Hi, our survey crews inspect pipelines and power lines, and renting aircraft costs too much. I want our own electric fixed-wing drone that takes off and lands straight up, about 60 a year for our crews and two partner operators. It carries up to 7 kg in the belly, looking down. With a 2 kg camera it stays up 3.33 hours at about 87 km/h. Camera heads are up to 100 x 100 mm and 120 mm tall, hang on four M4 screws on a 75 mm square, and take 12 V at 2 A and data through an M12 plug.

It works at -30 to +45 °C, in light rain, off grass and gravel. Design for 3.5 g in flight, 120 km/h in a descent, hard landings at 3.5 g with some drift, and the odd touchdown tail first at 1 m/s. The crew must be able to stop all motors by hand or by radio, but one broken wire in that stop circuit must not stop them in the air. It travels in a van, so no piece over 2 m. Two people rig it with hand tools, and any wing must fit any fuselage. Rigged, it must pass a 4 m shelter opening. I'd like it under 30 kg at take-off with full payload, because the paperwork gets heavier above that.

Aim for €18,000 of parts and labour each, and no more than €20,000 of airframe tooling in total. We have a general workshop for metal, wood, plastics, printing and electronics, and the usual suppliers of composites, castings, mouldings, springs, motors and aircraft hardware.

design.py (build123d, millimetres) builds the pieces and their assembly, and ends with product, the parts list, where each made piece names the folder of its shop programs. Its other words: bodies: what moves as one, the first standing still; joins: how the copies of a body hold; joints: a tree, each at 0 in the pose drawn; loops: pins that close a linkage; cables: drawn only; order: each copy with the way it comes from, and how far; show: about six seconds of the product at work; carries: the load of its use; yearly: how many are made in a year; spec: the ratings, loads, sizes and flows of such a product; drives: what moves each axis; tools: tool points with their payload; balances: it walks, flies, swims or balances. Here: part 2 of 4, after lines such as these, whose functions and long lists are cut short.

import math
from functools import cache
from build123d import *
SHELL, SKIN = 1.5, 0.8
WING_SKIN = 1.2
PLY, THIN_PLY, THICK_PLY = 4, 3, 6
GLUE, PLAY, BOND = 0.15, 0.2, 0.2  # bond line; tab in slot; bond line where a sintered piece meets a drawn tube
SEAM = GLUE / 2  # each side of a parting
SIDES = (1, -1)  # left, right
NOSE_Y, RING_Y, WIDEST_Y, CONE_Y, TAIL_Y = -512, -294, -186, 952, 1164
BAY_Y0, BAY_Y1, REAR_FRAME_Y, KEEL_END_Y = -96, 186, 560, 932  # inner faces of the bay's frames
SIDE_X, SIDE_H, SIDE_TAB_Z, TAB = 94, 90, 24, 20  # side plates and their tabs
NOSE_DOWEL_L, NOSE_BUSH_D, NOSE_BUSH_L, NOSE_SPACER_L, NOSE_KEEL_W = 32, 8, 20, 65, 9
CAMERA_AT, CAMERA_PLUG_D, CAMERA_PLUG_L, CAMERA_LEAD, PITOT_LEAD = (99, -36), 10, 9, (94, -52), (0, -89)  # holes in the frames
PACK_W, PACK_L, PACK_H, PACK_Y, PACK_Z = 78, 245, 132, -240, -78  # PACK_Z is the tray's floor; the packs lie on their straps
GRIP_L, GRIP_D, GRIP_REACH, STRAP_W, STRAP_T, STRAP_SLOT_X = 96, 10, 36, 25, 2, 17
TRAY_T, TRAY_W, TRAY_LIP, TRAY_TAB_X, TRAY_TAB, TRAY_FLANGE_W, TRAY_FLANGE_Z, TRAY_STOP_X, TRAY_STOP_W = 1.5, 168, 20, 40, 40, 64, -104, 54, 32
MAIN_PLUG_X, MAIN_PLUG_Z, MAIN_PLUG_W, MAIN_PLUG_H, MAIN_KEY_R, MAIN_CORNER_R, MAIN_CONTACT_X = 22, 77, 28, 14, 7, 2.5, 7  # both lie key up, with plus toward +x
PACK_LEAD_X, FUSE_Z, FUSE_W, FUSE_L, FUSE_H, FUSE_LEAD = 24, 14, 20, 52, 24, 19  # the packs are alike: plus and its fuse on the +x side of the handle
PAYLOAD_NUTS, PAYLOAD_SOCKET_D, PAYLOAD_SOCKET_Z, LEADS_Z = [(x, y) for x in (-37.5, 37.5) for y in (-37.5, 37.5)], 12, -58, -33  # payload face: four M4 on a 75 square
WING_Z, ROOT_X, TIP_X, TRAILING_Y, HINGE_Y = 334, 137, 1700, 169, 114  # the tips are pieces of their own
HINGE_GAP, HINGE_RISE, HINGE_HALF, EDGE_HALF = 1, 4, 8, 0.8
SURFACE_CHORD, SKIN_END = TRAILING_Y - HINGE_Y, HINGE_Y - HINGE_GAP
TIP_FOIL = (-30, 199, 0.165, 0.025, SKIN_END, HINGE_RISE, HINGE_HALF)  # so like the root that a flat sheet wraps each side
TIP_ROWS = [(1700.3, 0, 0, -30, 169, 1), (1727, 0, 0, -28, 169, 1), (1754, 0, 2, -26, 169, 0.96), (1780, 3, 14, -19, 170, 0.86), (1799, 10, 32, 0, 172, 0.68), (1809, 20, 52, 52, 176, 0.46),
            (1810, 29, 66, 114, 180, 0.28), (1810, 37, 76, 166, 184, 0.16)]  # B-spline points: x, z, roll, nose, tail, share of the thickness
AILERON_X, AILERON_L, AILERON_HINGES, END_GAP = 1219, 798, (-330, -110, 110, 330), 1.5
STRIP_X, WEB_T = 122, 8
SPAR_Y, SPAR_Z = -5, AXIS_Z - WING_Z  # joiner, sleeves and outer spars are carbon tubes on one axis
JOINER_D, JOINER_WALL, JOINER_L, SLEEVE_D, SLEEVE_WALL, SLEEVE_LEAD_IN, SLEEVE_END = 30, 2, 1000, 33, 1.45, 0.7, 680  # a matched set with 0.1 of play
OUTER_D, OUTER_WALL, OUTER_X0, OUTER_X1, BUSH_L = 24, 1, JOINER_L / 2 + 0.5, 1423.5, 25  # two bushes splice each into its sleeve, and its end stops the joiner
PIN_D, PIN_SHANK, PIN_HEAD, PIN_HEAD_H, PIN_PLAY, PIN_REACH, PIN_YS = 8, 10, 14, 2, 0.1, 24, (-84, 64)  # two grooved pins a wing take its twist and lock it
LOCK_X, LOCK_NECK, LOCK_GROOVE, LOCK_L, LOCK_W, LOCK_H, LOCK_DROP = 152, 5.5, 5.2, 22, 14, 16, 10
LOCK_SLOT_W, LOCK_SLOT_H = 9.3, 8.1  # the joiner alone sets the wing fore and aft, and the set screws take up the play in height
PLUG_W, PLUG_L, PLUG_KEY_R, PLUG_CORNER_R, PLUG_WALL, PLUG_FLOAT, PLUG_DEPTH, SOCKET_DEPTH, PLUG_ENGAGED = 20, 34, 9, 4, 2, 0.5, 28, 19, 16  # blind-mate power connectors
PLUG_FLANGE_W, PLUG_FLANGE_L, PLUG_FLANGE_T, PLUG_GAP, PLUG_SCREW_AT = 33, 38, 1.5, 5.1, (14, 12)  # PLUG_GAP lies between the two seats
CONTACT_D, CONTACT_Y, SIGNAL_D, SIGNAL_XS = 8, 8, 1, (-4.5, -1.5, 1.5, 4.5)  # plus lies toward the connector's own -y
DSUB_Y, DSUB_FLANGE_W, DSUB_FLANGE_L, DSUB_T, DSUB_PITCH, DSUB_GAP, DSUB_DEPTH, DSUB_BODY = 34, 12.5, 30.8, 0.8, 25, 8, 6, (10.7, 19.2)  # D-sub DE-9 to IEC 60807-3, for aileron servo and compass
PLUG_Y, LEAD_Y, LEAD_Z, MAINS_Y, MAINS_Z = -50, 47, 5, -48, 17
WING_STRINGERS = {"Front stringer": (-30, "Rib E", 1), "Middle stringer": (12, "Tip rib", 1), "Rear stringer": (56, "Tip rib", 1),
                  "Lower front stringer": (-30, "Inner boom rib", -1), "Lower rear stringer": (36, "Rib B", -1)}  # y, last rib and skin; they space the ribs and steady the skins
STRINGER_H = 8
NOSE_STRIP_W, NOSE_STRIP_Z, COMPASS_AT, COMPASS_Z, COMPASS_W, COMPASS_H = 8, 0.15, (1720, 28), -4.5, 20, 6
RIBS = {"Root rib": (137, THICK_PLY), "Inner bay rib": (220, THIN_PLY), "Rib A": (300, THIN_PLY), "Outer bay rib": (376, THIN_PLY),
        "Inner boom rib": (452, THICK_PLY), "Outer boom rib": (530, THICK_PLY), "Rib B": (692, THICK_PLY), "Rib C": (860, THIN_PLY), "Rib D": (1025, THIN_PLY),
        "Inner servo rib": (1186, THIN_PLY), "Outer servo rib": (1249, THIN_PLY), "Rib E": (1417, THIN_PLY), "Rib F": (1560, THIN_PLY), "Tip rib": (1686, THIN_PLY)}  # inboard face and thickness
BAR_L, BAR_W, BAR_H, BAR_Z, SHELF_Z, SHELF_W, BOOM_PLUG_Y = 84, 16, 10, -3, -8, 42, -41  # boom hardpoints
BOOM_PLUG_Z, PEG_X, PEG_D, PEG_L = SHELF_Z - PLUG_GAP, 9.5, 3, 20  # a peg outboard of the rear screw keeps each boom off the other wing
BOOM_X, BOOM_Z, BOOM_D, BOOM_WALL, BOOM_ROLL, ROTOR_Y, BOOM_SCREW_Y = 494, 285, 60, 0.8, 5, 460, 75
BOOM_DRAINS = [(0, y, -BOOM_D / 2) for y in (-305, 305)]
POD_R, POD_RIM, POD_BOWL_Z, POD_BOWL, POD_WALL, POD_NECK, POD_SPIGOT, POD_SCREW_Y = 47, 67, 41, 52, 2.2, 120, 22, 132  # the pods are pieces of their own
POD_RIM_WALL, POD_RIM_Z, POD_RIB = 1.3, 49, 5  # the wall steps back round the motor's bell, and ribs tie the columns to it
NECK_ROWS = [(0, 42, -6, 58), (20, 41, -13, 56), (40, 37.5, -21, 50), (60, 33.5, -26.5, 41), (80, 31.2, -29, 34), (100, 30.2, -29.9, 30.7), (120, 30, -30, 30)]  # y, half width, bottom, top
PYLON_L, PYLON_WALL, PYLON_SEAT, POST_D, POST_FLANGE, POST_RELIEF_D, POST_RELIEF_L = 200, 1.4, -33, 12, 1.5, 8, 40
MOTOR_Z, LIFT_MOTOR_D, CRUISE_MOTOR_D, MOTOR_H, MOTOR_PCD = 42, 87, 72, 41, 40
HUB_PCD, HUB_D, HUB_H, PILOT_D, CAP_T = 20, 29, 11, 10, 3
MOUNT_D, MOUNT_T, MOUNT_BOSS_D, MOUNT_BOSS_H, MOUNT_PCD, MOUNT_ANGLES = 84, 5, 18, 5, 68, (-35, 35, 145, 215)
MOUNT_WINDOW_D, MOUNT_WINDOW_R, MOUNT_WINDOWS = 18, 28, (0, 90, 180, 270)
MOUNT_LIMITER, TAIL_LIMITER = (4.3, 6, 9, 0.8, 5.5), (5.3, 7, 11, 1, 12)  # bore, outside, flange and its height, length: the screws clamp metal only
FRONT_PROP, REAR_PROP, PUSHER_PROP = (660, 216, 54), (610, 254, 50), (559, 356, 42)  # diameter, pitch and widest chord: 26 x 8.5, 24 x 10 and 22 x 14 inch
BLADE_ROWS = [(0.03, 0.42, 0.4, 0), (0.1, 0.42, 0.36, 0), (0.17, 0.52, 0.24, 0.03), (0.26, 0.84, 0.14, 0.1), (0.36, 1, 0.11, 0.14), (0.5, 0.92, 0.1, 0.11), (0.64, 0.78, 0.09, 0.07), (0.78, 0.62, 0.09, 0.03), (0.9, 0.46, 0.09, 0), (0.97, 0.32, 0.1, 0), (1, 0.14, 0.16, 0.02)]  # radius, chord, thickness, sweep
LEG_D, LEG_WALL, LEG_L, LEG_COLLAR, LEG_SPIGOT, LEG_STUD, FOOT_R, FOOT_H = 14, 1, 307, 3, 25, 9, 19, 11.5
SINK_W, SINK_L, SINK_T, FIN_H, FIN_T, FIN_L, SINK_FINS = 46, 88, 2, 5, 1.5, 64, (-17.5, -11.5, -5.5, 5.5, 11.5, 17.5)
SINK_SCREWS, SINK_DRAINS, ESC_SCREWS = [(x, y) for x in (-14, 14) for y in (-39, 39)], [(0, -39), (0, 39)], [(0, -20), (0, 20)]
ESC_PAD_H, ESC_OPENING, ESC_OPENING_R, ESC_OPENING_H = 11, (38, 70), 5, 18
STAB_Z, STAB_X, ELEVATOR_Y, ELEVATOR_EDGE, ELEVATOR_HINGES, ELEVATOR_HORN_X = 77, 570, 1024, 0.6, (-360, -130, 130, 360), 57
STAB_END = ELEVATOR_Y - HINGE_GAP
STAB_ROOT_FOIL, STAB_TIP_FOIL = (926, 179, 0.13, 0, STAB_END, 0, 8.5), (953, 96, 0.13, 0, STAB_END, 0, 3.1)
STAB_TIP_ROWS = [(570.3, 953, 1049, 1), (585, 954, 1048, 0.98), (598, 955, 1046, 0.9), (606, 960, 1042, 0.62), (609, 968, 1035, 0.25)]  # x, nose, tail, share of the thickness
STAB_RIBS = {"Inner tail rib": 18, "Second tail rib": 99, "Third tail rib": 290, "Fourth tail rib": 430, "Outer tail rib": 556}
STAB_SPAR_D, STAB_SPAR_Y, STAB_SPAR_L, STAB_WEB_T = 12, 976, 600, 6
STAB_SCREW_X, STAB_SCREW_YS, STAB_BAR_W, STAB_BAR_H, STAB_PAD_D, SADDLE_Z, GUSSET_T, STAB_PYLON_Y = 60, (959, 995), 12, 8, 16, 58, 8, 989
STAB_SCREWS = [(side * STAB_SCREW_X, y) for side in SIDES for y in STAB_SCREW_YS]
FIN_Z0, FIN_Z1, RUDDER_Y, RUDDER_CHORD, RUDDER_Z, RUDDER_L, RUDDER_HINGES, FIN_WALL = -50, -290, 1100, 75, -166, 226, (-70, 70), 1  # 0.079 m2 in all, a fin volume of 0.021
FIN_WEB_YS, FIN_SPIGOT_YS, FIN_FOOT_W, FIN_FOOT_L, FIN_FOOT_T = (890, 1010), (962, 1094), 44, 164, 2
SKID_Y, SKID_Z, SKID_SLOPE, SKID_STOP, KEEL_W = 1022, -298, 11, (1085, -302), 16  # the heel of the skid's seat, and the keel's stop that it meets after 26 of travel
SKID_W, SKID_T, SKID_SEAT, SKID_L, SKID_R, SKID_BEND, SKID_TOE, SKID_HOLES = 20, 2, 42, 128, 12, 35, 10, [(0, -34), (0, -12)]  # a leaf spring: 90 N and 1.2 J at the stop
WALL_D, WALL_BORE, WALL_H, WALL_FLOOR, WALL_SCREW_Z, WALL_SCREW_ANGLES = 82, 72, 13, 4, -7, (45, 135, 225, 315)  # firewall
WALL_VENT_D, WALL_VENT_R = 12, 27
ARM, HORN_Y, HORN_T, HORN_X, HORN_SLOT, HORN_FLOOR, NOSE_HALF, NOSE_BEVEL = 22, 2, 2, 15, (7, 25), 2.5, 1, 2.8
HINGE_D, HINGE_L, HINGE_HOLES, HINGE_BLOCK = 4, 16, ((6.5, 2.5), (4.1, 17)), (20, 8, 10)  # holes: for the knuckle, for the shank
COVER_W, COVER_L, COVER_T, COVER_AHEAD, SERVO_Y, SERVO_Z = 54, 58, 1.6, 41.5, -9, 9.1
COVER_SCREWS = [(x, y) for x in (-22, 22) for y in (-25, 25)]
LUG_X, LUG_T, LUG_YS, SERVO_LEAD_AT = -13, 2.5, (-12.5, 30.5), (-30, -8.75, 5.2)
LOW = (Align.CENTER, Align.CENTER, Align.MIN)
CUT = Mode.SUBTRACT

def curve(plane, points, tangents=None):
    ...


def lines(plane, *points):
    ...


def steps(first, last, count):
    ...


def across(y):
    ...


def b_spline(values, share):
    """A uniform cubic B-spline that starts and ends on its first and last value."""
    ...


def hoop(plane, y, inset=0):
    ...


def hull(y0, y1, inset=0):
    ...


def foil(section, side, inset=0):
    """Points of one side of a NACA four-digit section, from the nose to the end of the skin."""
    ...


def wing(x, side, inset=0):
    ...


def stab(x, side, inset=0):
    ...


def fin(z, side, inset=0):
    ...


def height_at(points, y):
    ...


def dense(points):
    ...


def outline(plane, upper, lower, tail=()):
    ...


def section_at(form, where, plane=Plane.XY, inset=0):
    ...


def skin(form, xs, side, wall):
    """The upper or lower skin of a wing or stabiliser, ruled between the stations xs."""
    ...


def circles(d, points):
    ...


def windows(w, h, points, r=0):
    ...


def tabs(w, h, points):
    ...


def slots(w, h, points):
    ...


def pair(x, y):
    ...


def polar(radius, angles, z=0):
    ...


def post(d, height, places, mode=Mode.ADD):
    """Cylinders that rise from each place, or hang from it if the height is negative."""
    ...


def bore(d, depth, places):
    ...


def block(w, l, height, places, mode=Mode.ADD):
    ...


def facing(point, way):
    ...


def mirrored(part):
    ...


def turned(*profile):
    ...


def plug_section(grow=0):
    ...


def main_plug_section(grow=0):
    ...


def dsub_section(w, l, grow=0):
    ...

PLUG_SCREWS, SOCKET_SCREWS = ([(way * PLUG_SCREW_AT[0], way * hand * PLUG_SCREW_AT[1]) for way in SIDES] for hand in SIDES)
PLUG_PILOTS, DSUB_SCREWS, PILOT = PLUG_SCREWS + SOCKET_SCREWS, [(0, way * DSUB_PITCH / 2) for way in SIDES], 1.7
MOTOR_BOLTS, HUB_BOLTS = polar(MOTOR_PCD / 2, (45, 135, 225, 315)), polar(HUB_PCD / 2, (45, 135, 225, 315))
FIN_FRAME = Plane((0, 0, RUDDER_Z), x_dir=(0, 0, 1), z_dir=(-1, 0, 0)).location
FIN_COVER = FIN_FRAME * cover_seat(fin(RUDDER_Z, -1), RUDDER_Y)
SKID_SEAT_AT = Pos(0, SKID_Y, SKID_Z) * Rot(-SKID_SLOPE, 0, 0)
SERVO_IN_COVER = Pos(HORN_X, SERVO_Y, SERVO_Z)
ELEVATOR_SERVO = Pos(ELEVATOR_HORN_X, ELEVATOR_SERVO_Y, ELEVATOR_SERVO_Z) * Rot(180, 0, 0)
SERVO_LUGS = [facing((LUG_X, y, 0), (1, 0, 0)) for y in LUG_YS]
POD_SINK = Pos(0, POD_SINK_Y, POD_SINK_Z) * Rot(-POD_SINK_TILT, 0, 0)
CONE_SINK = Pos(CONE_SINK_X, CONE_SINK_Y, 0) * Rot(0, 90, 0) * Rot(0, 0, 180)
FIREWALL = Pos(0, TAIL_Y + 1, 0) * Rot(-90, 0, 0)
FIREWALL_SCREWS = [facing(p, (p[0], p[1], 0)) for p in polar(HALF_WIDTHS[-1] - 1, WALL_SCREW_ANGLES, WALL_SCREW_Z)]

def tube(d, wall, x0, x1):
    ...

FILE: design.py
@cache
def make_joiner():
    with BuildPart() as joiner:
        add(tube(JOINER_D, JOINER_WALL, -JOINER_L / 2, JOINER_L / 2))
        chamfer(joiner.edges().filter_by(GeomType.CIRCLE).group_by(SortBy.RADIUS)[-1], SLEEVE_LEAD_IN)
    return joiner.part


@cache
def make_incidence_pin():
    r, neck, shoulder = (PIN_D - PIN_PLAY) / 2, LOCK_NECK / 2, ROOT_X - SIDE_X  # the wing seats on the shoulder
    near, far, tip = LOCK_X - SIDE_X - LOCK_GROOVE / 2, LOCK_X - SIDE_X + LOCK_GROOVE / 2, shoulder + PIN_REACH
    return turned((0, -PIN_HEAD_H), (PIN_HEAD / 2, -PIN_HEAD_H), (PIN_HEAD / 2, 0), (PIN_SHANK / 2, 0), (PIN_SHANK / 2, shoulder), (r, shoulder), (r, near), (neck, near), (neck, far), (r, far),
                  (r, tip - 3), (r - 1.5, tip), (0, tip))


@cache
def make_lock_block():
    with BuildPart() as lock:
        block(LOCK_L, LOCK_W, LOCK_H, [(LOCK_L / 2, 0, -LOCK_DROP)])
        with BuildSketch(Plane.YZ):
            SlotOverall(LOCK_SLOT_W, LOCK_SLOT_H)
        extrude(amount=LOCK_L, mode=CUT)
        chamfer(lock.faces().sort_by(Axis.X)[0].inner_wires()[0].edges(), 0.4)
        bore(5, -LOCK_DROP, [(LOCK_X - ROOT_X, 0, 0)])
    return lock.part


BUSH_D, BUSH_BORE = SLEEVE_D - 2 * SLEEVE_WALL - PLAY, OUTER_D + PLAY


@cache
def make_spar_bush():
    r, inner = BUSH_D / 2, BUSH_BORE / 2
    return turned((inner, 0), (r, 0), (r, BUSH_L - 0.5), (r - 0.5, BUSH_L), (inner + 0.5, BUSH_L), (inner, BUSH_L - 0.5))


@cache
def make_centre_sleeve():
    with BuildPart() as sleeve:
        add(tube(SLEEVE_D, SLEEVE_WALL, 0.5 - ROOT_X, ROOT_X - 0.5))
        chamfer(sleeve.edges().filter_by(GeomType.CIRCLE).group_by(SortBy.RADIUS)[0], SLEEVE_LEAD_IN)
    return sleeve.part


@cache
def make_wing_sleeve():
    with BuildPart() as sleeve:
        add(tube(SLEEVE_D, SLEEVE_WALL, 0, SLEEVE_END - ROOT_X))
        chamfer(sleeve.edges().filter_by(GeomType.CIRCLE).group_by(SortBy.RADIUS)[0].sort_by(Axis.X)[0], SLEEVE_LEAD_IN)
    return sleeve.part


@cache
def make_outer_spar():
    return tube(OUTER_D, OUTER_WALL, 0, OUTER_X1 - OUTER_X0)


@cache
def ridge(x, y, side):
    """The height of a stringer's edge at the upper (1) or lower (-1) skin."""
    points = dense(wing(x, side, WING_SKIN + SEAM))
    return side * min(side * height_at(points, y + way * THIN_PLY / 2) for way in SIDES)


@cache
def nose_edge(form, x, thickness):
    """How far forward a flat strip of this thickness lies in the leading edge."""
    inset, rise = (WING_SKIN + GLUE, NOSE_STRIP_Z) if form is wing else (SKIN + SEAM, 0)
    return max(height_at([(side * (z - rise), y) for y, z in dense(form(x, side, inset))], thickness / 2) for side in SIDES)


def nose_lap(form, x, thickness, rise=0):
    """A rib's half of its lap with the nose strip."""
    windows(40, thickness + PLAY, [(nose_edge(form, x, thickness) + NOSE_STRIP_W / 2 - 20, rise)])


def nose_strip(form, thickness, runs, ribs):
    """Backs the seam of a leading edge and spaces the ribs; runs are its straight lengths."""
    with BuildPart() as strip:
        with BuildSketch():
            for x0, x1 in runs:
                front = [(x, nose_edge(form, x, thickness)) for x in steps(x0, x1, 4)]
                add(Face(Wire([curve(Plane.XY, front), *lines(Plane.XY, front[-1], (x1, front[-1][1] + NOSE_STRIP_W), (x0, front[0][1] + NOSE_STRIP_W), front[0])])))
            for x, width in ribs:
                windows(width + PLAY, 20, [(x, nose_edge(form, x, thickness) + NOSE_STRIP_W / 2 - SEAM + 10)])
        extrude(amount=thickness)
    return strip.part


RIB_MIDDLES = [(x + thickness / 2, thickness) for x, thickness in RIBS.values()]


@cache
def make_nose_strip():
    return nose_strip(wing, THICK_PLY, [(ROOT_X, sum(RIBS["Tip rib"]))], RIB_MIDDLES)


@cache
def make_wing_stringer(name):
    y, last, side = WING_STRINGERS[name]
    edge = [(x, ridge(x, y, side)) for x in steps(ROOT_X, sum(RIBS[last]), 8)]
    low, top = (edge, [(x, z - side * STRINGER_H) for x, z in edge])[::-side]
    with BuildPart() as stringer:
        with BuildSketch():
            add(Face(Wire([curve(Plane.XY, low), *lines(Plane.XY, low[-1], top[-1]), curve(Plane.XY, top), *lines(Plane.XY, top[0], low[0])])))
            for x, width in RIB_MIDDLES:
                if x < top[-1][0]:
                    windows(width + PLAY, 20, [(x, ridge(x, y, side) - side * (STRINGER_H / 2 - SEAM + 10))])
        extrude(amount=THIN_PLY)
    return stringer.part


ROOT_SEAT, DSUB_SEAT = (Pos(y, SPAR_Z) * Rot(0, 0, 90) for y in (PLUG_Y, DSUB_Y))
ROOT_PILOTS = [ROOT_SEAT * Pos(*at) for at in PLUG_PILOTS] + [DSUB_SEAT * Pos(*at) for at in DSUB_SCREWS]


@cache
def make_rib(name):
    x, thickness = RIBS[name]
    middle, outboard = x + thickness / 2, x + thickness
    upper, lower = (wing(outboard, side, WING_SKIN + GLUE) for side in SIDES)
    with BuildPart() as rib:
        with BuildSketch():
            add(Face(outline(Plane.XY, upper, lower)))
            windows(2 * WEB_T + PLAY, 60, [(SKIN_END, 0)])
            nose_lap(wing, middle, THICK_PLY, NOSE_STRIP_Z)
            for y, last, side in WING_STRINGERS.values():
                if x <= RIBS[last][0]:
                    windows(THIN_PLY + PLAY, 20, [(y, ridge(middle, y, side) + side * (10 - STRINGER_H / 2))])
            lights = [-112, -80, -50, 28, 82]
            if x < OUTER_X1:
                circles((SLEEVE_D if x < SLEEVE_END else OUTER_D) + PLAY, [(SPAR_Y, SPAR_Z)])
            if ROOT_X < x < AILERON_X:
                circles(8, [(LEAD_Y, LEAD_Z)])
            if name == "Root rib":
                add(ROOT_SEAT * plug_section(BOND), mode=CUT)
                add(DSUB_SEAT * dsub_section(*DSUB_BODY, BOND), mode=CUT)
                circles(PILOT, ROOT_PILOTS)
                slots(LOCK_W, LOCK_H, [(y, SPAR_Z - LOCK_DROP + LOCK_H / 2) for y in PIN_YS])
                lights = [-115]
            elif x < BOOM_X:
                windows(24, 9, [(MAINS_Y, MAINS_Z)], 4)
                lights = [-112, -80, 28, 82]
            if "boom" in name:
                slots(BAR_W, BAR_H, pair(BOOM_SCREW_Y, BAR_Z + BAR_H / 2))
                slots(TAB, THICK_PLY + 0.1, [(BOOM_PLUG_Y, SHELF_Z + THICK_PLY / 2)])
                lights = []
            if "servo" in name:
                lights = [y for y in lights if y < LEAD_Y]
            for y in lights:
                if y > upper[0][0] + 26:
                    top, bottom = height_at(upper, y), height_at(lower, y)
                    circles(min(20, round(top - bottom - 12)), [(y, (top + bottom) / 2)])
        extrude(amount=thickness)
    return rib.part


def web_section():
    front = [side * min(side * height_at(wing(x, side, WING_SKIN + GLUE), SKIN_END - WEB_T) for x in (ROOT_X, TIP_X)) for side in SIDES]
    rear = [HINGE_RISE + side * (HINGE_HALF - WING_SKIN - GLUE) for side in SIDES]
    return [(SKIN_END - WEB_T, round(front[1], 1)), (SKIN_END, rear[1]), (SKIN_END, rear[0]), (SKIN_END - WEB_T, round(front[0], 1))]


def strip_section():
    return [(SKIN_END + SEAM, HINGE_RISE - HINGE_HALF), (TRAILING_Y, -EDGE_HALF), (TRAILING_Y, EDGE_HALF), (SKIN_END + SEAM, HINGE_RISE + HINGE_HALF)]


def surface_section(chord, edge=EDGE_HALF, half=HINGE_HALF, skin_chord=None):
    """A control surface about its hinge line: a bevelled nose and a straight wedge."""
    slope, bevel = (half - edge) / (skin_chord or chord + HINGE_GAP), NOSE_BEVEL / (HINGE_HALF - NOSE_HALF)
    corner = (edge + slope * chord + slope * bevel * NOSE_HALF) / (1 + slope * bevel)
    upper = [(chord, edge), ((corner - NOSE_HALF) * bevel, corner), (0, NOSE_HALF)]
    return upper + [(y, -z) for y, z in upper[::-1]]


def wedge(chord):
    return math.degrees(math.atan((HINGE_HALF - EDGE_HALF) / (chord + HINGE_GAP)))


HINGE_Z = HINGE_RISE * SURFACE_CHORD / (SURFACE_CHORD + HINGE_GAP)


def strip(section, x0, x1):
    with BuildPart() as length:
        with BuildSketch(Plane.YZ.offset(x0)):
            Polygon(*section, align=None)
        extrude(amount=x1 - x0, dir=(1, 0, 0))
    return length.part


def hinge_seats(places):
    """A hole for each hinge's shank, and room for its knuckle; places look along the shank."""
    for d, depth in HINGE_HOLES:
        with Locations(*(place * Rot(180, 0, 0) for place in places)):
            add(turned((0, 0), (d / 2, 0), (d / 2, -depth), (0, -depth - 0.3 * d)), mode=CUT)


@cache
def make_left_web():
    with BuildPart() as web:
        add(strip(web_section(), ROOT_X, TIP_X))
        hinge_seats([facing((AILERON_X + x, HINGE_Y, HINGE_Z), (0, -1, 0)) for x in AILERON_HINGES])
    return web.part


@cache
def make_hinge_block():
    with BuildPart() as backing:  # takes the rest of a hinge's shank behind a web
        Box(*HINGE_BLOCK, align=LOW)
        bore(HINGE_HOLES[1][0], HINGE_BLOCK[2], [(0, 0, 0)])
    return backing.part


@cache
def make_right_web():
    return mirrored(make_left_web())


INNER_STRIP_L = AILERON_X - AILERON_L / 2 - END_GAP - STRIP_X
OUTER_STRIP_L = TIP_X - AILERON_X - AILERON_L / 2 - END_GAP


@cache
def make_inner_trailing_edge():
    return strip(strip_section(), -INNER_STRIP_L / 2, INNER_STRIP_L / 2)


@cache
def make_outer_trailing_edge():
    return strip(strip_section(), -OUTER_STRIP_L / 2, OUTER_STRIP_L / 2)


def horn_slot(plane):
    with BuildSketch(plane) as slot:
        with Locations((0, sum(HORN_SLOT) / 2)):
            SlotCenterToCenter(HORN_SLOT[1] - HORN_SLOT[0], HORN_T + PLAY, rotation=90)
    extrude(slot.sketch, amount=-20, mode=CUT)


def control_surface(length, chord, hinges):
    with BuildPart() as surface:
        add(strip(surface_section(chord), -length / 2, length / 2))
        hinge_seats([facing((x, 0, 0), (0, 1, 0)) for x in hinges])
        horn_slot(Plane(Pos(HORN_X, 0, 0) * Rot(-wedge(chord), 0, 0) * Pos(0, 0, HORN_FLOOR + 1)))
    return surface.part


@cache
def make_aileron():
    return control_surface(AILERON_L, SURFACE_CHORD, AILERON_HINGES)


@cache
def make_rudder():
    return control_surface(RUDDER_L, RUDDER_CHORD, RUDDER_HINGES)


@cache
def make_left_upper_skin():
    with BuildPart() as sheet:
        add(skin(wing, (ROOT_X, TIP_X), 1, WING_SKIN))
    return sheet.part


SKIN_WINDOWS = [(BOOM_X, -59, 33, 63, 16), (BOOM_X, BOOM_PLUG_Y, PLUG_FLANGE_W + 6.4, PLUG_FLANGE_L + 6.4, 3.5), (BOOM_X, BOOM_SCREW_Y, 29, 29, 14),
                (AILERON_X, HINGE_Y - COVER_AHEAD, COVER_W + 1.4, COVER_L + 1.4, 4)]  # x, y, width, length, radius


def skin_openings():
    """Pylon seats, servo hatch, and holes for the key of the wing screws."""
    with BuildSketch() as openings:
        for x, y, *sizes in SKIN_WINDOWS:
            with Locations((x, y)):
                RectangleRounded(*sizes)
        with Locations(*[(LOCK_X, y) for y in PIN_YS]):
            Circle(3.5)
    return openings.sketch


@cache
def make_left_lower_skin():
    with BuildPart() as sheet:
        add(skin(wing, (ROOT_X, TIP_X), -1, WING_SKIN))
        extrude(skin_openings(), amount=-30, mode=CUT)
    return sheet.part


@cache
def make_right_upper_skin():
    return mirrored(make_left_upper_skin())


@cache
def make_right_lower_skin():
    return mirrored(make_left_lower_skin())


@cache
def make_left_tip():
    def row(share, inset=0):
        x, z, roll, nose, tail, thick = (b_spline(column, share) for column in zip(*TIP_ROWS))
        plane = Plane((x, 0, z), x_dir=(0, 1, 0), z_dir=(math.cos(math.radians(roll)), 0, math.sin(math.radians(roll))))
        fit = lambda points: [(nose + (y - TIP_FOIL[0]) * (tail - nose) / TIP_FOIL[1], h * thick) for y, h in points]
        edge = [(TRAILING_Y - 24, 2.2), (TRAILING_Y - 24, 1.2)] if inset else [(TRAILING_Y, side * EDGE_HALF / thick) for side in SIDES]
        return outline(plane, *(fit(foil(TIP_FOIL, side, inset / thick)) for side in SIDES), fit(edge))

    spigot_x = sum(RIBS["Tip rib"]) + SEAM
    with BuildPart() as room:
        add(Solid.make_loft([row(share, 1.3) for share in steps(0.015, 0.55, 10)], ruled=True))
        block(COMPASS_W + 3.4, COMPASS_W + 3.4, -20, [(*COMPASS_AT, COMPASS_Z + 1.3)], CUT)
    with BuildPart() as tip:
        add(Solid.make_loft([row(share) for share in steps(0, 1, 21)]))
        add(room.part, mode=CUT)
        block(COMPASS_W + 0.8, COMPASS_W + 0.8, -20, [(*COMPASS_AT, COMPASS_Z)], CUT)  # a compass lies here, far from all motor currents
        bore(8, 3, [(*COMPASS_AT, COMPASS_Z)])
        with BuildSketch(Plane.YZ.offset(spigot_x)):  # spigot
            add(Face(section_at(wing, TIP_X, inset=WING_SKIN + GLUE)))
            windows(2 * WEB_T + 1, 60, [(SKIN_END, 0)])
        extrude(amount=TIP_ROWS[0][0] - spigot_x + 1)
        with BuildSketch(Plane.YZ.offset(spigot_x)):
            add(Face(section_at(wing, TIP_X, inset=2.6)))
            windows(2 * WEB_T + 5, 60, [(SKIN_END, 0)])
        extrude(amount=1705 - spigot_x, mode=CUT)
    return tip.part


@cache
def make_right_tip():
    return mirrored(make_left_tip())


def hardpoint(w, h, thread):
    with BuildPart() as bar:
        Box(BAR_L, w, h, align=LOW)
        bore(thread, h, [(0, 0, 0)])
    return bar.part


@cache
def make_boom_hardpoint():
    with BuildPart() as bar:
        add(hardpoint(BAR_W, BAR_H, 6))
        bore(PEG_D + 1, BAR_H, [(PEG_X, 0, 0)])
    return bar.part


@cache
def make_tail_hardpoint():
    return hardpoint(STAB_BAR_W, STAB_BAR_H, 5)


@cache
def make_plug_shelf():
    with BuildPart() as shelf:
        with BuildSketch():
            Rectangle(BAR_L - 2 * THICK_PLY, SHELF_W)
            Rectangle(BAR_L, TAB)
            add(plug_section(BOND), mode=CUT)
            circles(PILOT, SOCKET_SCREWS)
        extrude(amount=THICK_PLY)
    return shelf.part


# ---------------------------------------------------------------- Servo mounts and linkage
@cache
def make_servo_box():
    width = RIBS["Outer servo rib"][0] - sum(RIBS["Inner servo rib"]) - PLAY
    with BuildPart() as box:
        with BuildSketch(Plane.XY.offset(COVER_T)):
            Rectangle(width, COVER_L + 4.6)
            Rectangle(width - 3.6, COVER_L + 1, mode=CUT)
        extrude(amount=13)
        block(9.5, 9, 7, [(math.copysign(23.5, x), math.copysign(25.5, y), COVER_T) for x, y in COVER_SCREWS])
        block(width, 11, 10, [(0, -24, COVER_T + 7)], CUT)  # the lead's way
        block(width, 3.4, 13, [(0, -COVER_L / 2 - 2.2, COVER_T)])  # the front wall, which no web backs
        bore(1.8, 7, [(x, y, COVER_T) for x, y in COVER_SCREWS])
    return box.part


@cache
def make_servo_cover():
    with BuildPart() as cover:
        with BuildSketch():
            RectangleRounded(COVER_W, COVER_L, 3.3)
            windows(4.5, 28, [(HORN_X, SERVO_Y)], 2)
            circles(2.5, COVER_SCREWS)
        extrude(amount=COVER_T)
        block(10, 7, 12, [(HORN_X + LUG_X - 5, SERVO_Y + y, COVER_T) for y in LUG_YS])
        bore(2.4, -10, [SERVO_IN_COVER * lug for lug in SERVO_LUGS])
    return cover.part


@cache
def make_horn(pin, waist):
    y, z = pin
    with BuildPart() as horn:
        with BuildSketch():
            Polygon((HORN_SLOT[0] + 1, 0), (HORN_SLOT[0] + 1, -9), waist[0], (y - 3, z + 1.5), (y + 3, z - 1.5), waist[1], (HORN_SLOT[1] - 1, -7), (HORN_SLOT[1] - 1, 0), align=None)
            with Locations(pin):
                Circle(3.5)
            circles(3, [pin])
        extrude(amount=HORN_T)
    return horn.part


# ---------------------------------------------------------------- Booms
def controller_seat(place, solid=False):
    """A flat pad with an opening, which a controller's heat sink closes. A solid pad is a frame that carries load round the opening."""
    block(SINK_W, SINK_L, ESC_PAD_H, [place])
    if solid:
        with BuildSketch() as opening:
            RectangleRounded(*ESC_OPENING, ESC_OPENING_R)
        extrude(place * opening.sketch, amount=ESC_OPENING_H, mode=CUT)
        block(3.4, math.dist(*SINK_DRAINS), 2, [place], CUT)  # gutters from the opening to the drains
    else:
        block(SINK_W - 2.6, SINK_L - 2.6, 10, [place * Pos(0, 0, 1.5)], CUT)
        post(7, 9, [place * Pos(x, y) for x, y in SINK_SCREWS])
        block(*ESC_OPENING, ESC_OPENING_H, [place], CUT)
    block(SINK_W + 20, SINK_L + 0.6, -12, [place], CUT)
    bore(2.4, ESC_PAD_H, [place * Pos(x, y) for x, y in SINK_SCREWS])
    bore(3.4, 2, [place * Pos(x, y) for x, y in SINK_DRAINS])

@cache
def make_pod():
    def neck(wall):
        return Solid.make_loft([across(y).location * Pos(0, (z0 + z1) / 2) * Wire.make_ellipse(half - wall, (z1 - z0) / 2 - wall) for y, half, z0, z1 in NECK_ROWS])

    def bowl(wall):
        with BuildPart() as form:
            with BuildSketch(Plane.XZ):
                with Locations((0, POD_BOWL_Z)):
                    Ellipse(POD_R - wall, POD_BOWL - wall)
                windows(200, 100, [(0, POD_BOWL_Z + 50)])
                tabs(2 * (POD_R - wall), POD_RIM - POD_BOWL_Z, [(0, (POD_RIM + POD_BOWL_Z) / 2)])
                split(bisect_by=Plane.YZ)
            revolve(axis=Axis.Z)
        return form.part.rotate(Axis.Z, -90)

    seat, bore_d = MOTOR_Z - MOUNT_T, BOOM_D - 2 * (BOOM_WALL + BOND)
    columns = polar(MOUNT_PCD / 2, MOUNT_ANGLES, seat)
    with BuildPart() as room:
        add(bowl(POD_WALL))
        add(neck(POD_WALL))
        post(2 * (POD_R - POD_RIM_WALL), POD_RIM - POD_RIM_Z, [(0, 0, POD_RIM_Z)])
        for angle in MOUNT_ANGLES:  # four columns carry and centre the motor mount
            block(16, POD_RIB, -60, [Rot(0, 0, angle) * Pos(MOUNT_PCD / 2 + 8, 0, seat)], CUT)
            block(6, POD_RIB, 5, [Rot(0, 0, angle) * Pos(MOUNT_D / 2 + 3.15, 0, seat)], CUT)
        post(12.4, -60, columns, CUT)
        post(LEG_D + 3.6, -40, [(0, 0, 8)], CUT)
    along = facing((0, POD_NECK - 4, 0), (0, 1, 0))
    with BuildPart() as pod:
        add(bowl(0))
        add(neck(0))
        post(LEG_D + 3.6, 12, [(0, 0, POD_BOWL_Z - POD_BOWL - 5)])
        add(room.part, mode=CUT)
        add(along * turned((0, 0), (bore_d / 2, 0), (bore_d / 2, POD_SPIGOT + 3.5), (bore_d / 2 - 0.5, POD_SPIGOT + 4), (0, POD_SPIGOT + 4)))
        bore(bore_d - 2.8, POD_SPIGOT + 4, [along])
        block(10, 12, 8.5, [(0, POD_SCREW_Y, 1 - bore_d / 2)])
        bore(2.4, 12, [(0, POD_SCREW_Y, -BOOM_D / 2)])
        controller_seat(POD_SINK, solid=True)
        bore(LEG_D + 2 * BOND, -40, [(0, 0, 12)])
        _, outside, flange, flange_h, length = MOUNT_LIMITER
        bore(outside + PLAY, -50, columns)
        bore(flange + 0.6, -50, [(x, y, z - length + flange_h) for x, y, z in columns])
    return pod.part


BOOM_HALF, BOOM_PORT = ROTOR_Y - POD_NECK, (PLUG_W + 2, PLUG_L + 2, 5)  # the plug's way into the tube: width, length, radius
BOOM_CLOCKS = [Rot(0, -BOOM_ROLL, 0) * Pos(0, way * (ROTOR_Y - POD_SCREW_Y), -BOOM_D / 2) * Rot(180, 0, 0) for way in (-1, 1)]


@cache
def make_boom_tube():
    with BuildPart() as boom:
        with BuildSketch(Plane.XZ):
            Circle(BOOM_D / 2)
            Circle(BOOM_D / 2 - BOOM_WALL, mode=CUT)
        extrude(amount=BOOM_HALF, both=True)
        bore(POST_D + 0.1, 2 * BOOM_D, [(0, y, -BOOM_D) for y in (-BOOM_SCREW_Y, BOOM_SCREW_Y)])
        with BuildSketch():
            with Locations((0, BOOM_PLUG_Y), (0, -BOOM_PLUG_Y)):
                RectangleRounded(*BOOM_PORT)
        extrude(amount=BOOM_D, mode=CUT)
        bore(3.2, -5, [place * Pos(0, 0, 1) for place in BOOM_CLOCKS])
        bore(3.2, 5, BOOM_DRAINS)
    return boom.part


PAD_Z = WING_Z + BAR_Z - BOOM_Z


@cache
def make_pylon():
    half, r, lift = PYLON_L / 2, BOOM_D / 2 + BOND, WING_Z - BOOM_Z
    underside = [(y, z + lift) for y, z in wing(BOOM_X - 20, -1, -0.7)]
    screws = [(0, y, 0) for y in (-BOOM_SCREW_Y, BOOM_SCREW_Y)]
    with BuildPart() as pylon:
        with BuildSketch(Plane.XY.offset(15)):
            Ellipse(20, half)
            Ellipse(20 - PYLON_WALL, half - 5, mode=CUT)
        extrude(amount=40)
        with BuildSketch(Plane.YZ):
            add(Face(Wire([curve(Plane.XY, underside), *lines(Plane.XY, underside[-1], (underside[-1][0], 80), (underside[0][0], 80), underside[0])])))
        extrude(amount=30, both=True, mode=CUT)
        with BuildSketch():
            Polygon((0, -half - 1), (r + 0.9, -half - 1), (r + PYLON_WALL, 14 - half), (r + PYLON_WALL, half - 14), (r + 0.9, half + 1), (0, half + 1), align=None)
        revolve(axis=Axis.Y)
        post(26, PAD_Z - 20, [(x, y, 20) for x, y, _ in screws])
        post(20, 10, [(x, y, PYLON_SEAT) for x, y, _ in screws])
        block(PLUG_FLANGE_W + 3, PLUG_FLANGE_L + 3, lift + BOOM_PLUG_Z - 20, [(0, BOOM_PLUG_Y, 20)])
        bore(2 * r, PYLON_L + 4, [facing((0, -half - 2, 0), (0, 1, 0))])
        bore(POST_D + PLAY, 100, [(x, y, -40) for x, y, _ in screws])
        extrude(Pos(0, BOOM_PLUG_Y) * plug_section(BOND), amount=60, mode=CUT)
        bore(PILOT, -6, [(x, BOOM_PLUG_Y + y, lift + BOOM_PLUG_Z) for x, y in PLUG_SCREWS])
        bore(PEG_D + PLAY, BAR_H - PEG_L, [(side * PEG_X, BOOM_SCREW_Y, PAD_Z) for side in SIDES])
    return pylon.part


POST_L = PAD_Z - PYLON_SEAT  # the sleeves bear on the hardpoints, so the screws clamp metal only


@cache
def make_crush_sleeve():
    r, relief, step = POST_D / 2, POST_RELIEF_D / 2, POST_L - POST_RELIEF_L
    return turned((3.25, -POST_FLANGE), (9, -POST_FLANGE), (9, 0), (r, 0), (r, POST_L - 0.5), (r - 0.5, POST_L), (relief, POST_L), (relief, step), (3.25, step - 0.3))


@cache
def make_motor_mount():
    with BuildPart() as mount:
        post(MOUNT_D, -MOUNT_T, [(0, 0, 0)])
        post(MOUNT_BOSS_D, -MOUNT_BOSS_H, [(0, 0, -MOUNT_T)])
        bore(6, -MOUNT_T - MOUNT_BOSS_H, [(0, 0, 0)])
        bore(4.5, -MOUNT_T, MOTOR_BOLTS)
        bore(4, -MOUNT_T, polar(MOUNT_PCD / 2, MOUNT_ANGLES))
        bore(MOUNT_WINDOW_D, -MOUNT_T, polar(MOUNT_WINDOW_R, MOUNT_WINDOWS))
    return mount.part


@cache
def make_propeller_plate():
    r = HUB_D / 2
    with BuildPart() as plate:
        add(turned((4, 0), (r, 0), (r, CAP_T - 0.5), (r - 0.5, CAP_T), (4, CAP_T)))
        bore(4.3, CAP_T, HUB_BOLTS)
    return plate.part


@cache
def make_leg():
    with BuildPart() as leg:
        post(LEG_D, -LEG_L, [(0, 0, 0)])
        bore(LEG_D - 2 * LEG_WALL, -LEG_L, [(0, 0, 0)])
    return leg.part


LEG_PLUG_D, RELIEF_D, RELIEF_W = LEG_D - 2 * LEG_WALL - 0.1, 4.6, 2


@cache
def make_leg_plug():
    r, end = LEG_PLUG_D / 2, -LEG_COLLAR - LEG_SPIGOT
    return turned((0, end), (r - 0.5, end), (r, end + 0.5), (r, -LEG_COLLAR), (LEG_D / 2, -LEG_COLLAR), (LEG_D / 2, 0), (RELIEF_D / 2, 0), (RELIEF_D / 2, RELIEF_W),
                  (3, RELIEF_W), (3, LEG_STUD - 0.7), (2.3, LEG_STUD), (0, LEG_STUD))


FOOT_DROP = (BOOM_Z - math.hypot(FOOT_R * math.sin(math.radians(BOOM_ROLL)), FOOT_H * math.cos(math.radians(BOOM_ROLL)))) / math.cos(math.radians(BOOM_ROLL))
LEG_TOP = MOTOR_Z - MOUNT_T - MOUNT_BOSS_H - LEG_COLLAR
FOOT_FLOOR = LEG_TOP - LEG_L + FOOT_DROP


@cache
def make_foot():
    with BuildPart() as foot:
        with BuildSketch(Plane.XZ):
            Ellipse(FOOT_R, FOOT_H)
            split(bisect_by=Plane.YZ)
        revolve(axis=Axis.Z)
        bore(LEG_D + 0.1, 20, [(0, 0, FOOT_FLOOR)])
    return foot.part


@cache
def make_heat_sink():
    with BuildPart() as sink:
        with BuildSketch():
            RectangleRounded(SINK_W, SINK_L, 4)
            circles(3.4, SINK_SCREWS + SINK_DRAINS + ESC_SCREWS)
        extrude(amount=-SINK_T)
        block(FIN_T, FIN_L, -FIN_H, [(x, 0, -SINK_T) for x in SINK_FINS])
    return sink.part


# ---------------------------------------------------------------- Tail
def fin_section(z, inset=0):
    return section_at(fin, z, Plane((0, 0, z), x_dir=(0, 1, 0), z_dir=(0, 0, 1)), inset)


def fin_root(y0, y1, inset=0):
    """The fin's root section between two stations."""
    return Face(fin_section(FIN_Z0, inset)) & Face.make_rect(60, y1 - y0, Plane((0, (y0 + y1) / 2, FIN_Z0)))


def fin_blade(z0, z1, inset=0):
    return Solid.make_loft([fin_section(z, inset) for z in (z0, z1)], ruled=True)


@cache
def make_tail_cone():
    ring = TAIL_Y - WALL_H + 1
    servo = ELEVATOR_SERVO * Pos(LUG_X, sum(LUG_YS) / 2, 0) * Rot(0, 90, 0)
    pads, (_, outside, flange, flange_h, length) = [(x, y, STAB_Z - STAB_BAR_H / 2) for x, y in STAB_SCREWS], TAIL_LIMITER
    with BuildPart() as cone:
        add(hull(CONE_Y, TAIL_Y))
        with BuildSketch(Plane.XY.offset(30)):  # pylon and two saddles under the stabiliser
            with Locations((0, STAB_PYLON_Y)):
                Ellipse(14, 30)
        extrude(amount=STAB_Z - 30 - max(z for _, z in stab(0, 1)) - 0.4)
        with BuildSketch(Plane.XY.offset(SADDLE_Z)):
            with Locations(*[(0, y) for y in STAB_SCREW_YS]):
                SlotCenterToCenter(2 * STAB_SCREW_X, GUSSET_T + 4)
        extrude(amount=6)
        for y in STAB_SCREW_YS:
            with BuildSketch(across(y)):
                Polygon((-36, 24), (36, 24), (52, SADDLE_Z + 1), (-52, SADDLE_Z + 1), align=None)
            extrude(amount=GUSSET_T / 2, both=True)
        post(STAB_PAD_D, SADDLE_Z - pads[0][2], pads)
        extrude(fin_root(CONE_Y + 1, RUDDER_Y), amount=14, dir=(0, 0, 1))  # the fin's stub
        add(hull(CONE_Y + 3, ring - 8, SHELL), mode=CUT)
        extrude(Face(hoop(across(CONE_Y + 1), CONE_Y, SHELL + GLUE)), amount=CONE_Y - KEEL_END_Y - 1, dir=(0, -1, 0))  # spigot
        extrude(Face(hoop(across(CONE_Y + 6), CONE_Y, 2 * SHELL + GLUE)), amount=40, dir=(0, -1, 0), mode=CUT)
        extrude(fin_root(*FIN_SPIGOT_YS, 1.3), amount=16, dir=(0, 0, 1), mode=CUT)
        bore(WALL_D + PLAY, -WALL_H, [FIREWALL])
        bore(WALL_BORE + 4, -WALL_H - 10, [FIREWALL])
        for screw in FIREWALL_SCREWS:
            add(FIREWALL * screw * turned((0, 3), (3.4, 3), (3.4, 0), (1.7, -1.7), (1.7, -6), (0, -6)), mode=CUT)
        controller_seat(CONE_SINK)
        block(22, 56, -10, [servo])  # the elevator servo's seat
        block(22, 56, 8, [servo], CUT)
        block(15.6, 36.2, -14, [servo], CUT)
        block(5, 4.6, -14, [servo * Pos(-5.3, -20)], CUT)  # its lead's way, beside the screw
        bore(2.4, -10, [ELEVATOR_SERVO * lug for lug in SERVO_LUGS])
        bore(outside + PLAY, -length, pads)
        bore(flange + 0.6, -6, [(x, y, z - length + flange_h) for x, y, z in pads])
    return cone.part


@cache
def make_firewall():
    r, inner = WALL_D / 2, WALL_BORE / 2
    with BuildPart() as wall:
        add(turned((10, 0), (r, 0), (r, 0.5 - WALL_H), (r - 0.5, -WALL_H), (inner, -WALL_H), (inner, -WALL_FLOOR), (10, -WALL_FLOOR)))
        bore(4.5, -WALL_FLOOR, MOTOR_BOLTS)
        bore(WALL_VENT_D, -WALL_FLOOR, polar(WALL_VENT_R, MOUNT_WINDOWS))
        bore(3, -12, FIREWALL_SCREWS)
    return wall.part


@cache
def make_fore_fin():
    top, end = FIN_Z0 + 10, CONE_Y - GLUE
    with BuildPart() as room:
        add(fin_blade(top + 1, FIN_Z1 + 2, FIN_WALL))
        split(bisect_by=across(end - FIN_WALL))
        block(40, FIN_WALL, FIN_Z1 - FIN_Z0 + 60, [(0, FIN_WEB_YS[0], FIN_Z0 - 14)], CUT)  # shear web
    with BuildPart() as blade:  # the fin is in two pieces that fit the printer
        with BuildSketch(Plane.XY.offset(top)):  # a foot that is glued to the belly
            with Locations((0, end)):
                SlotOverall(2 * FIN_FOOT_L, FIN_FOOT_W, rotation=90)
        extrude(amount=-30)
        add(hull(end - FIN_FOOT_L - 10, end + 10, -GLUE - FIN_FOOT_T), mode=Mode.INTERSECT)
        add(fin_blade(top, FIN_Z1))
        split(bisect_by=across(end))
        add(room.part, mode=CUT)
        add(hull(end - FIN_FOOT_L - 10, end + 10, -GLUE), mode=CUT)
        bore(3, 4, [(0, end - 10, FIN_Z1)])  # drain
    return blade.part


@cache
def make_fin():
    hinges = [FIN_FRAME * facing((x, RUDDER_Y, 0), (0, -1, 0)) for x in RUDDER_HINGES]
    inserts, toe = [SKID_SEAT_AT * Pos(*at) for at in SKID_HOLES], (SKID_SEAT_AT * Pos(0, -SKID_SEAT)).position
    with BuildPart() as room:
        add(fin_blade(FIN_Z0 - 2, FIN_Z1 + 2, FIN_WALL))
        split(bisect_by=across(CONE_Y + FIN_WALL), keep=Keep.BOTTOM)
        block(40, 6, -300, [(0, RUDDER_Y - 1, 0)], CUT)
        post(9, HINGE_L + 3, hinges, CUT)
        post(7, 30, [FIN_COVER * Pos(x, y, -3) for x, y in COVER_SCREWS], CUT)
        post(11, 12, inserts, CUT)
        block(40, 1.2, FIN_Z1 - FIN_Z0 + 30, [(0, FIN_WEB_YS[1], FIN_Z0 - 14)], CUT)  # shear web
    with BuildPart() as blade:  # a ventral fin
        add(fin_blade(FIN_Z0, FIN_Z1))
        split(bisect_by=across(CONE_Y), keep=Keep.BOTTOM)
        extrude(fin_root(FIN_SPIGOT_YS[0] + GLUE, FIN_SPIGOT_YS[1] - GLUE, 1.3 + GLUE), amount=10, dir=(0, 0, 1))
        with BuildSketch(Plane.YZ):  # keel: the skid's seat and its stop
            Polygon((toe.Y, FIN_Z1 + 1), (toe.Y, toe.Z), (SKID_Y, SKID_Z), SKID_STOP, (SKID_STOP[0] + 8, FIN_Z1 + 1), align=None)
        extrude(amount=KEEL_W / 2, both=True)
        add(room.part, mode=CUT)
        with BuildSketch(Plane.XY.offset(FIN_Z0 - 4)):
            with Locations((0, sum(FIN_SPIGOT_YS) / 2)):
                SlotOverall(FIN_SPIGOT_YS[1] - FIN_SPIGOT_YS[0] - 10, 11, rotation=90)
        extrude(amount=20, mode=CUT)
        with BuildSketch(Plane(FIN_COVER).offset(COVER_T)):
            RectangleRounded(COVER_W + 0.8, COVER_L + 0.8, 3.7)
        extrude(amount=-6, mode=CUT)
        bore(1.8, 8, [FIN_COVER * Pos(x, y, 0) for x, y in COVER_SCREWS])
        hinge_seats(hinges)
        bore(5, 9, inserts)
        bore(3, 4, [(0, CONE_Y + 12, FIN_Z1)])  # drain
    return blade.part


@cache
def make_tail_skid():
    with BuildPart() as skid:  # it touches first, and keeps rudder and pusher off the ground
        with BuildSketch(Plane.YZ):
            with BuildLine():
                leaf = Line((-SKID_SEAT, SKID_T), (SKID_L, SKID_T))
                shoe = JernArc(leaf @ 1, leaf % 1, SKID_R, SKID_BEND)
                PolarLine(shoe @ 1, SKID_TOE, SKID_BEND)
                offset(amount=SKID_T, side=Side.RIGHT)
            make_face()
        extrude(amount=SKID_W / 2, both=True)
        fillet(skid.edges().group_by(SortBy.LENGTH)[0], 3)
        bore(4.5, SKID_T, SKID_HOLES)
    return skid.part


@cache
def make_upper_tail_skin():
    with BuildPart() as sheet:
        add(skin(stab, (-STAB_X, 0, STAB_X), 1, SKIN))
    return sheet.part


@cache
def make_lower_tail_skin():
    with BuildPart() as sheet:
        add(skin(stab, (-STAB_X, 0, STAB_X), -1, SKIN))
        bore(STAB_PAD_D + 2, -20, STAB_SCREWS)
    return sheet.part


@cache
def make_tail_rib(name):
    x = STAB_RIBS[name]
    with BuildPart() as rib:
        with BuildSketch():
            add(Face(section_at(stab, x + THIN_PLY, inset=SKIN + GLUE)))
            windows(2 * STAB_WEB_T + PLAY, 40, [(STAB_END, 0)])
            if x < STAB_SPAR_L / 2:
                circles(STAB_SPAR_D + PLAY, [(STAB_SPAR_Y, 0)])
            if abs(x - STAB_SCREW_X) < BAR_L / 2 + 1:
                slots(STAB_BAR_W, STAB_BAR_H, [(y, 0) for y in STAB_SCREW_YS])
            nose_lap(stab, x + THIN_PLY / 2, THIN_PLY)
        extrude(amount=THIN_PLY)
    return rib.part


@cache
def make_tail_nose_strip():
    end = STAB_RIBS["Outer tail rib"] + THIN_PLY
    return nose_strip(stab, THIN_PLY, [(-end, 0), (0, end)], [(side * (x + THIN_PLY / 2), THIN_PLY) for side in SIDES for x in STAB_RIBS.values()])


@cache
def make_tail_spar():
    return tube(STAB_SPAR_D, 1, -STAB_SPAR_L / 2, STAB_SPAR_L / 2)


@cache
def make_tail_web():
    root, tip = (round(stab(x, 1, SKIN + GLUE)[-1][1], 1) for x in (0, STAB_X))
    with BuildPart() as web:
        with BuildSketch():
            Polygon((-STAB_X, -tip), (0, -root), (STAB_X, -tip), (STAB_X, tip), (0, root), (-STAB_X, tip), align=None)
        extrude(amount=STAB_WEB_T)
        hinge_seats([Pos(x, 0, -HINGE_GAP) for x in ELEVATOR_HINGES])
    return web.part


@cache
def make_tail_tip():
    def row(x, nose, tail, share):
        k = (tail - nose) / STAB_TIP_FOIL[1]
        sides = ([(nose + (y - STAB_TIP_FOIL[0]) * k, z * share) for y, z in stab(STAB_X, side)] for side in SIDES)
        return outline(Plane.YZ.offset(x), *sides, [(tail, ELEVATOR_EDGE * share**0.5), (tail, -ELEVATOR_EDGE * share**0.5)])

    spigot_x = STAB_RIBS["Outer tail rib"] + THIN_PLY + SEAM
    with BuildPart() as tip:
        add(Solid.make_loft([row(*r) for r in STAB_TIP_ROWS]))
        with BuildSketch(Plane.YZ.offset(spigot_x)):  # spigot
            add(Face(section_at(stab, STAB_X, inset=SKIN + GLUE)))
            windows(2 * STAB_WEB_T + 1, 40, [(STAB_END, 0)])
        extrude(amount=STAB_TIP_ROWS[0][0] - spigot_x + 1)
        with BuildSketch(Plane.YZ.offset(spigot_x)):
            with Locations((STAB_SPAR_Y + 10, 0)):
                Ellipse(25, 3.8)
        extrude(amount=36, mode=CUT)
    return tip.part


ELEVATOR_X = STAB_X - END_GAP


def elevator_section(x):
    root, tip = (sum(section[:2]) for section in (STAB_ROOT_FOIL, STAB_TIP_FOIL))
    return surface_section(root + (tip - root) * abs(x) / STAB_X - ELEVATOR_Y, ELEVATOR_EDGE, STAB_ROOT_FOIL[-1], root - STAB_END)


@cache
def make_elevator():
    with BuildPart() as elevator:
        for x in (-ELEVATOR_X, 0, ELEVATOR_X):
            with BuildSketch(Plane.YZ.offset(x)):
                Polygon(*elevator_section(x), align=None)
        loft(ruled=True)
        hinge_seats([facing((x, 0, 0), (0, 1, 0)) for x in ELEVATOR_HINGES])
        horn_slot(Plane.XY.shift_origin((ELEVATOR_HORN_X, 0, 0)).offset(0.5))
    return elevator.part


# ---------------------------------------------------------------- Bought units
@cache
def make_motor_stator(diameter):
    r = diameter / 2
    with BuildPart() as stator:  # base, hub with two 6802 bearings, and a wound stack of 24 teeth
        add(turned((11, 0), (r - 2.5, 0), (r - 2.5, 3), (25, 4), (25, 8), (14, 8), (14, 30), (7.5, 30), (7.5, 4), (11, 4)))
        with BuildSketch(Plane.XY.offset(12)):
            Circle(r - 3)
            with PolarLocations(r - 6.5, 24):
                Rectangle(10, 2, mode=CUT)
            circles(15, [(0, 0)])
            circles(8, polar(19, range(0, 360, 60)))
        extrude(amount=15)
        bore(4, 7.5, MOTOR_BOLTS)
        bore(6, 5, polar(r - 7.5, range(30, 390, 120)))
    return stator.part


@cache
def make_motor_rotor(diameter):
    r = diameter / 2
    with BuildPart() as rotor:  # bell with magnet ring, shaft, collar and propeller pilot
        add(turned((0, 1), (10, 1), (10, 3.9), (7.47, 3.9), (7.47, 30.1), (14, 30.1), (19, 33.5), (r - 2.6, 32), (r - 2.6, 9), (r, 9), (r, 33), (r - 2.5, 35), (19, 36.5),
                   (HUB_D / 2, 38), (HUB_D / 2, MOTOR_H), (PILOT_D / 2 - 0.02, MOTOR_H), (PILOT_D / 2 - 0.02, MOTOR_H + 5.5), (PILOT_D / 2 - 0.5, MOTOR_H + 6), (0, MOTOR_H + 6)))
        bore(4, -7, [(x, y, MOTOR_H) for x, y, _ in HUB_BOLTS])
    return rotor.part


def propeller(diameter, pitch, widest):
    """Two blades that lift toward +z when they turn anticlockwise about it."""
    wires = []
    for share, chord, thick, sweep in BLADE_ROWS:
        r, c = share * diameter / 2, chord * widest
        twist = math.degrees(math.atan(pitch / (2 * math.pi * r))) * min(1, (share / 0.3) ** 2.5)
        section = (-c / 2 + sweep * widest, c, thick, 0.03 * (share > 0.2), c / 2 + sweep * widest - 0.02 * c, 0, 0.3)
        plane = Plane(Pos(r, 0, 0) * Rot(twist, 0, 0) * Plane(origin=(0, 0, 0), x_dir=(0, -1, 0), z_dir=(-1, 0, 0)).location)
        wires.append(outline(plane, *(foil(section, side)[::2] for side in SIDES)))
    with BuildPart() as blades:
        Cylinder(HUB_D / 2, HUB_H)
        with PolarLocations(0, 2):
            add(Solid.make_loft(wires))
        bore(PILOT_D, 20, [(0, 0, -10)])
        bore(4.2, 20, [(x, y, -10) for x, y, _ in HUB_BOLTS])
    return blades.part


@cache
def make_anticlockwise_propeller(size):
    return propeller(*size)


@cache
def make_clockwise_propeller(size):
    return mirrored(make_anticlockwise_propeller(size))


@cache
def make_pusher_propeller():
    return mirrored(propeller(*PUSHER_PROP))


def case(w, l, h, edge=1.5, threads=(), d=3, depth=6):
    with BuildPart() as unit:
        Box(w, l, h, align=LOW)
        fillet(unit.edges().filter_by(Axis.Z), edge)
        chamfer(unit.edges().group_by(Axis.Z)[-1], edge / 3)
        if threads:
            bore(d, depth, threads)
    return unit.part


@cache
def make_controller():
    return case(36, 66, 17, 2, ESC_SCREWS)


@cache
def make_battery():
    with BuildPart() as pack:
        Box(PACK_W, PACK_L, PACK_H)
        fillet(pack.edges(), 4)
        with BuildSketch(Plane.YZ):  # carrying handle
            with Locations((-PACK_L / 2, 0)):
                RectangleRounded(2 * GRIP_REACH, GRIP_L, 12)
                RectangleRounded(2 * GRIP_REACH - 16, GRIP_L - 12, 6, mode=CUT)
        extrude(amount=GRIP_D / 2, both=True)
    return pack.part


@cache
def make_fuse():
    with BuildPart() as holder:
        add(case(FUSE_W, FUSE_L, FUSE_H, 3))
        block(FUSE_W + 1, 16, -1, [(0, 0, FUSE_H)], CUT)  # grip of the clip-on cover
    return holder.part


@cache
def make_strap():
    bridge = 2 * STRAP_SLOT_X - 6
    with BuildPart() as strap:
        with BuildSketch(Plane.XZ):
            for grow, mode in ((STRAP_T, Mode.ADD), (0, CUT)):
                with Locations((0, STRAP_T + PACK_H / 2)):
                    RectangleRounded(2 * (PACK_W + grow), PACK_H + 2 * grow, 4 + grow, mode=mode)
                with Locations((0, 0)):
                    Rectangle(bridge + 1 + 2 * grow, 2 * (TRAY_T + grow), mode=mode)
        extrude(amount=STRAP_W / 2, both=True)
    return strap.part


@cache
def make_main_socket():
    with BuildPart() as socket:
        extrude(main_plug_section(), amount=-16)
        block(MAIN_PLUG_W + 4, MAIN_PLUG_H + 3, 1.5, [(0, 0, 0)])
        extrude(Pos(0, 0, 1.5) * main_plug_section(-2), amount=-12, mode=CUT)
    return socket.part


@cache
def make_main_plug():
    with BuildPart() as plug:
        extrude(Pos(0, 0, 1.5) * main_plug_section(), amount=16)
        extrude(Pos(0, 0, 1.5) * main_plug_section(-1.98), amount=-11)
    return plug.part


def flanged_body(seat, way, length, holes):
    """The housing of a blind-mate half: its flange lies on the seat, and its body goes the other way."""
    with BuildPart() as half:
        with BuildSketch(Plane.XY.offset(seat)):
            RectangleRounded(PLUG_FLANGE_W, PLUG_FLANGE_L, 2)
            circles(2.5, holes)
        extrude(amount=way * PLUG_FLANGE_T)
        extrude(Pos(0, 0, seat) * plug_section(), amount=-way * length)
    return half.part


def contacts(z, length, grow, mode):
    post(CONTACT_D + 2 * grow, length, [(0, way * CONTACT_Y, z) for way in SIDES], mode)
    post(SIGNAL_D + 2 * grow, length, [(x, 0, z) for x in SIGNAL_XS], mode)


@cache
def make_socket():
    tip = PLUG_FLANGE_T - PLUG_ENGAGED
    with BuildPart() as socket:  # the live half; its contacts lie deep in the nose and float, so it takes no flight load
        add(flanged_body(PLUG_GAP, -1, SOCKET_DEPTH - PLUG_GAP, SOCKET_SCREWS))
        extrude(Pos(0, 0, tip) * plug_section(-PLUG_WALL - PLUG_FLOAT), amount=PLUG_GAP - tip)
        chamfer(socket.edges().group_by(Axis.Z)[0], 0.8)
        contacts(tip, PLUG_ENGAGED, PLUG_FLOAT, CUT)
    return socket.part


@cache
def make_plug():
    floor = PLUG_FLANGE_T - PLUG_ENGAGED - PLUG_FLOAT
    with BuildPart() as plug:
        add(flanged_body(0, 1, PLUG_DEPTH, PLUG_SCREWS))
        extrude(Pos(0, 0, floor) * plug_section(-PLUG_WALL), amount=PLUG_FLANGE_T - floor, mode=CUT)
        contacts(floor, PLUG_ENGAGED - 2, 0, Mode.ADD)
    return plug.part


def dsub_half(seat, way, shell):
    with BuildPart() as half:
        with BuildSketch(Plane.XY.offset(seat)):
            RectangleRounded(DSUB_FLANGE_W, DSUB_FLANGE_L, 1)
            circles(3.1, DSUB_SCREWS)
        extrude(amount=way * DSUB_T)
        extrude(Pos(0, 0, seat) * dsub_section(*DSUB_BODY), amount=-way * DSUB_DEPTH)
        extrude(Pos(0, 0, seat + way * DSUB_T) * dsub_section(7.9, 16.3, shell), amount=way * DSUB_DEPTH)
    return half.part


@cache
def make_signal_socket():
    return dsub_half(DSUB_GAP, -1, 0)


@cache
def make_signal_plug():
    with BuildPart() as plug:
        add(dsub_half(0, 1, 0.65))
        extrude(Pos(0, 0, DSUB_T) * dsub_section(7.9, 16.3, 0.25), amount=DSUB_DEPTH, mode=CUT)
    return plug.part


@cache
def make_payload_socket():
    r = PAYLOAD_SOCKET_D / 2
    return turned((0, -12), (r, -12), (r, 0), (8, 0), (8, 3), (r, 3), (r, 12), (4.5, 12), (4.5, 5), (0, 5))


@cache
def make_limiter(inside, outside, flange, flange_h, length):
    return turned((inside / 2, 0), (flange / 2, 0), (flange / 2, -flange_h), (outside / 2, -flange_h), (outside / 2, -length), (inside / 2, -length))


@cache
def make_nose_bush():
    r = NOSE_BUSH_D / 2
    return turned((3.6, 0), (r, 0), (r, PLY), (r + 2, PLY), (r + 2, PLY + 1), (r, PLY + 1), (r, NOSE_BUSH_L), (3.1, NOSE_BUSH_L), (3.1, 0.8))


@cache
def make_ring(inside, outside, length):
    return turned((inside / 2, 0), (outside / 2, 0), (outside / 2, length), (inside / 2, length))


@cache
def make_camera_socket():
    r = CAMERA_PLUG_D / 2
    return turned((3.9, 0), (r, 0), (r, -CAMERA_PLUG_L), (0, -CAMERA_PLUG_L), (0, -4.5), (3.9, -4.5))


@cache
def make_camera_plug():
    r = CAMERA_PLUG_D / 2
    return turned((0, CAMERA_PLUG_L), (r, CAMERA_PLUG_L), (r, 0), (3.6, 0), (3.6, -3.2), (2.8, -4), (0, -4))


@cache
def make_grommet(bore_d, hole, panel):
    r, lip, high = bore_d / 2, hole / 2 + 1.5, panel / 2 + 1.5
    half = [(r, high), (lip - 1, high), (lip, panel / 2), (hole / 2, panel / 2)]
    return turned(*half, *[(x, -z) for x, z in half[::-1]])
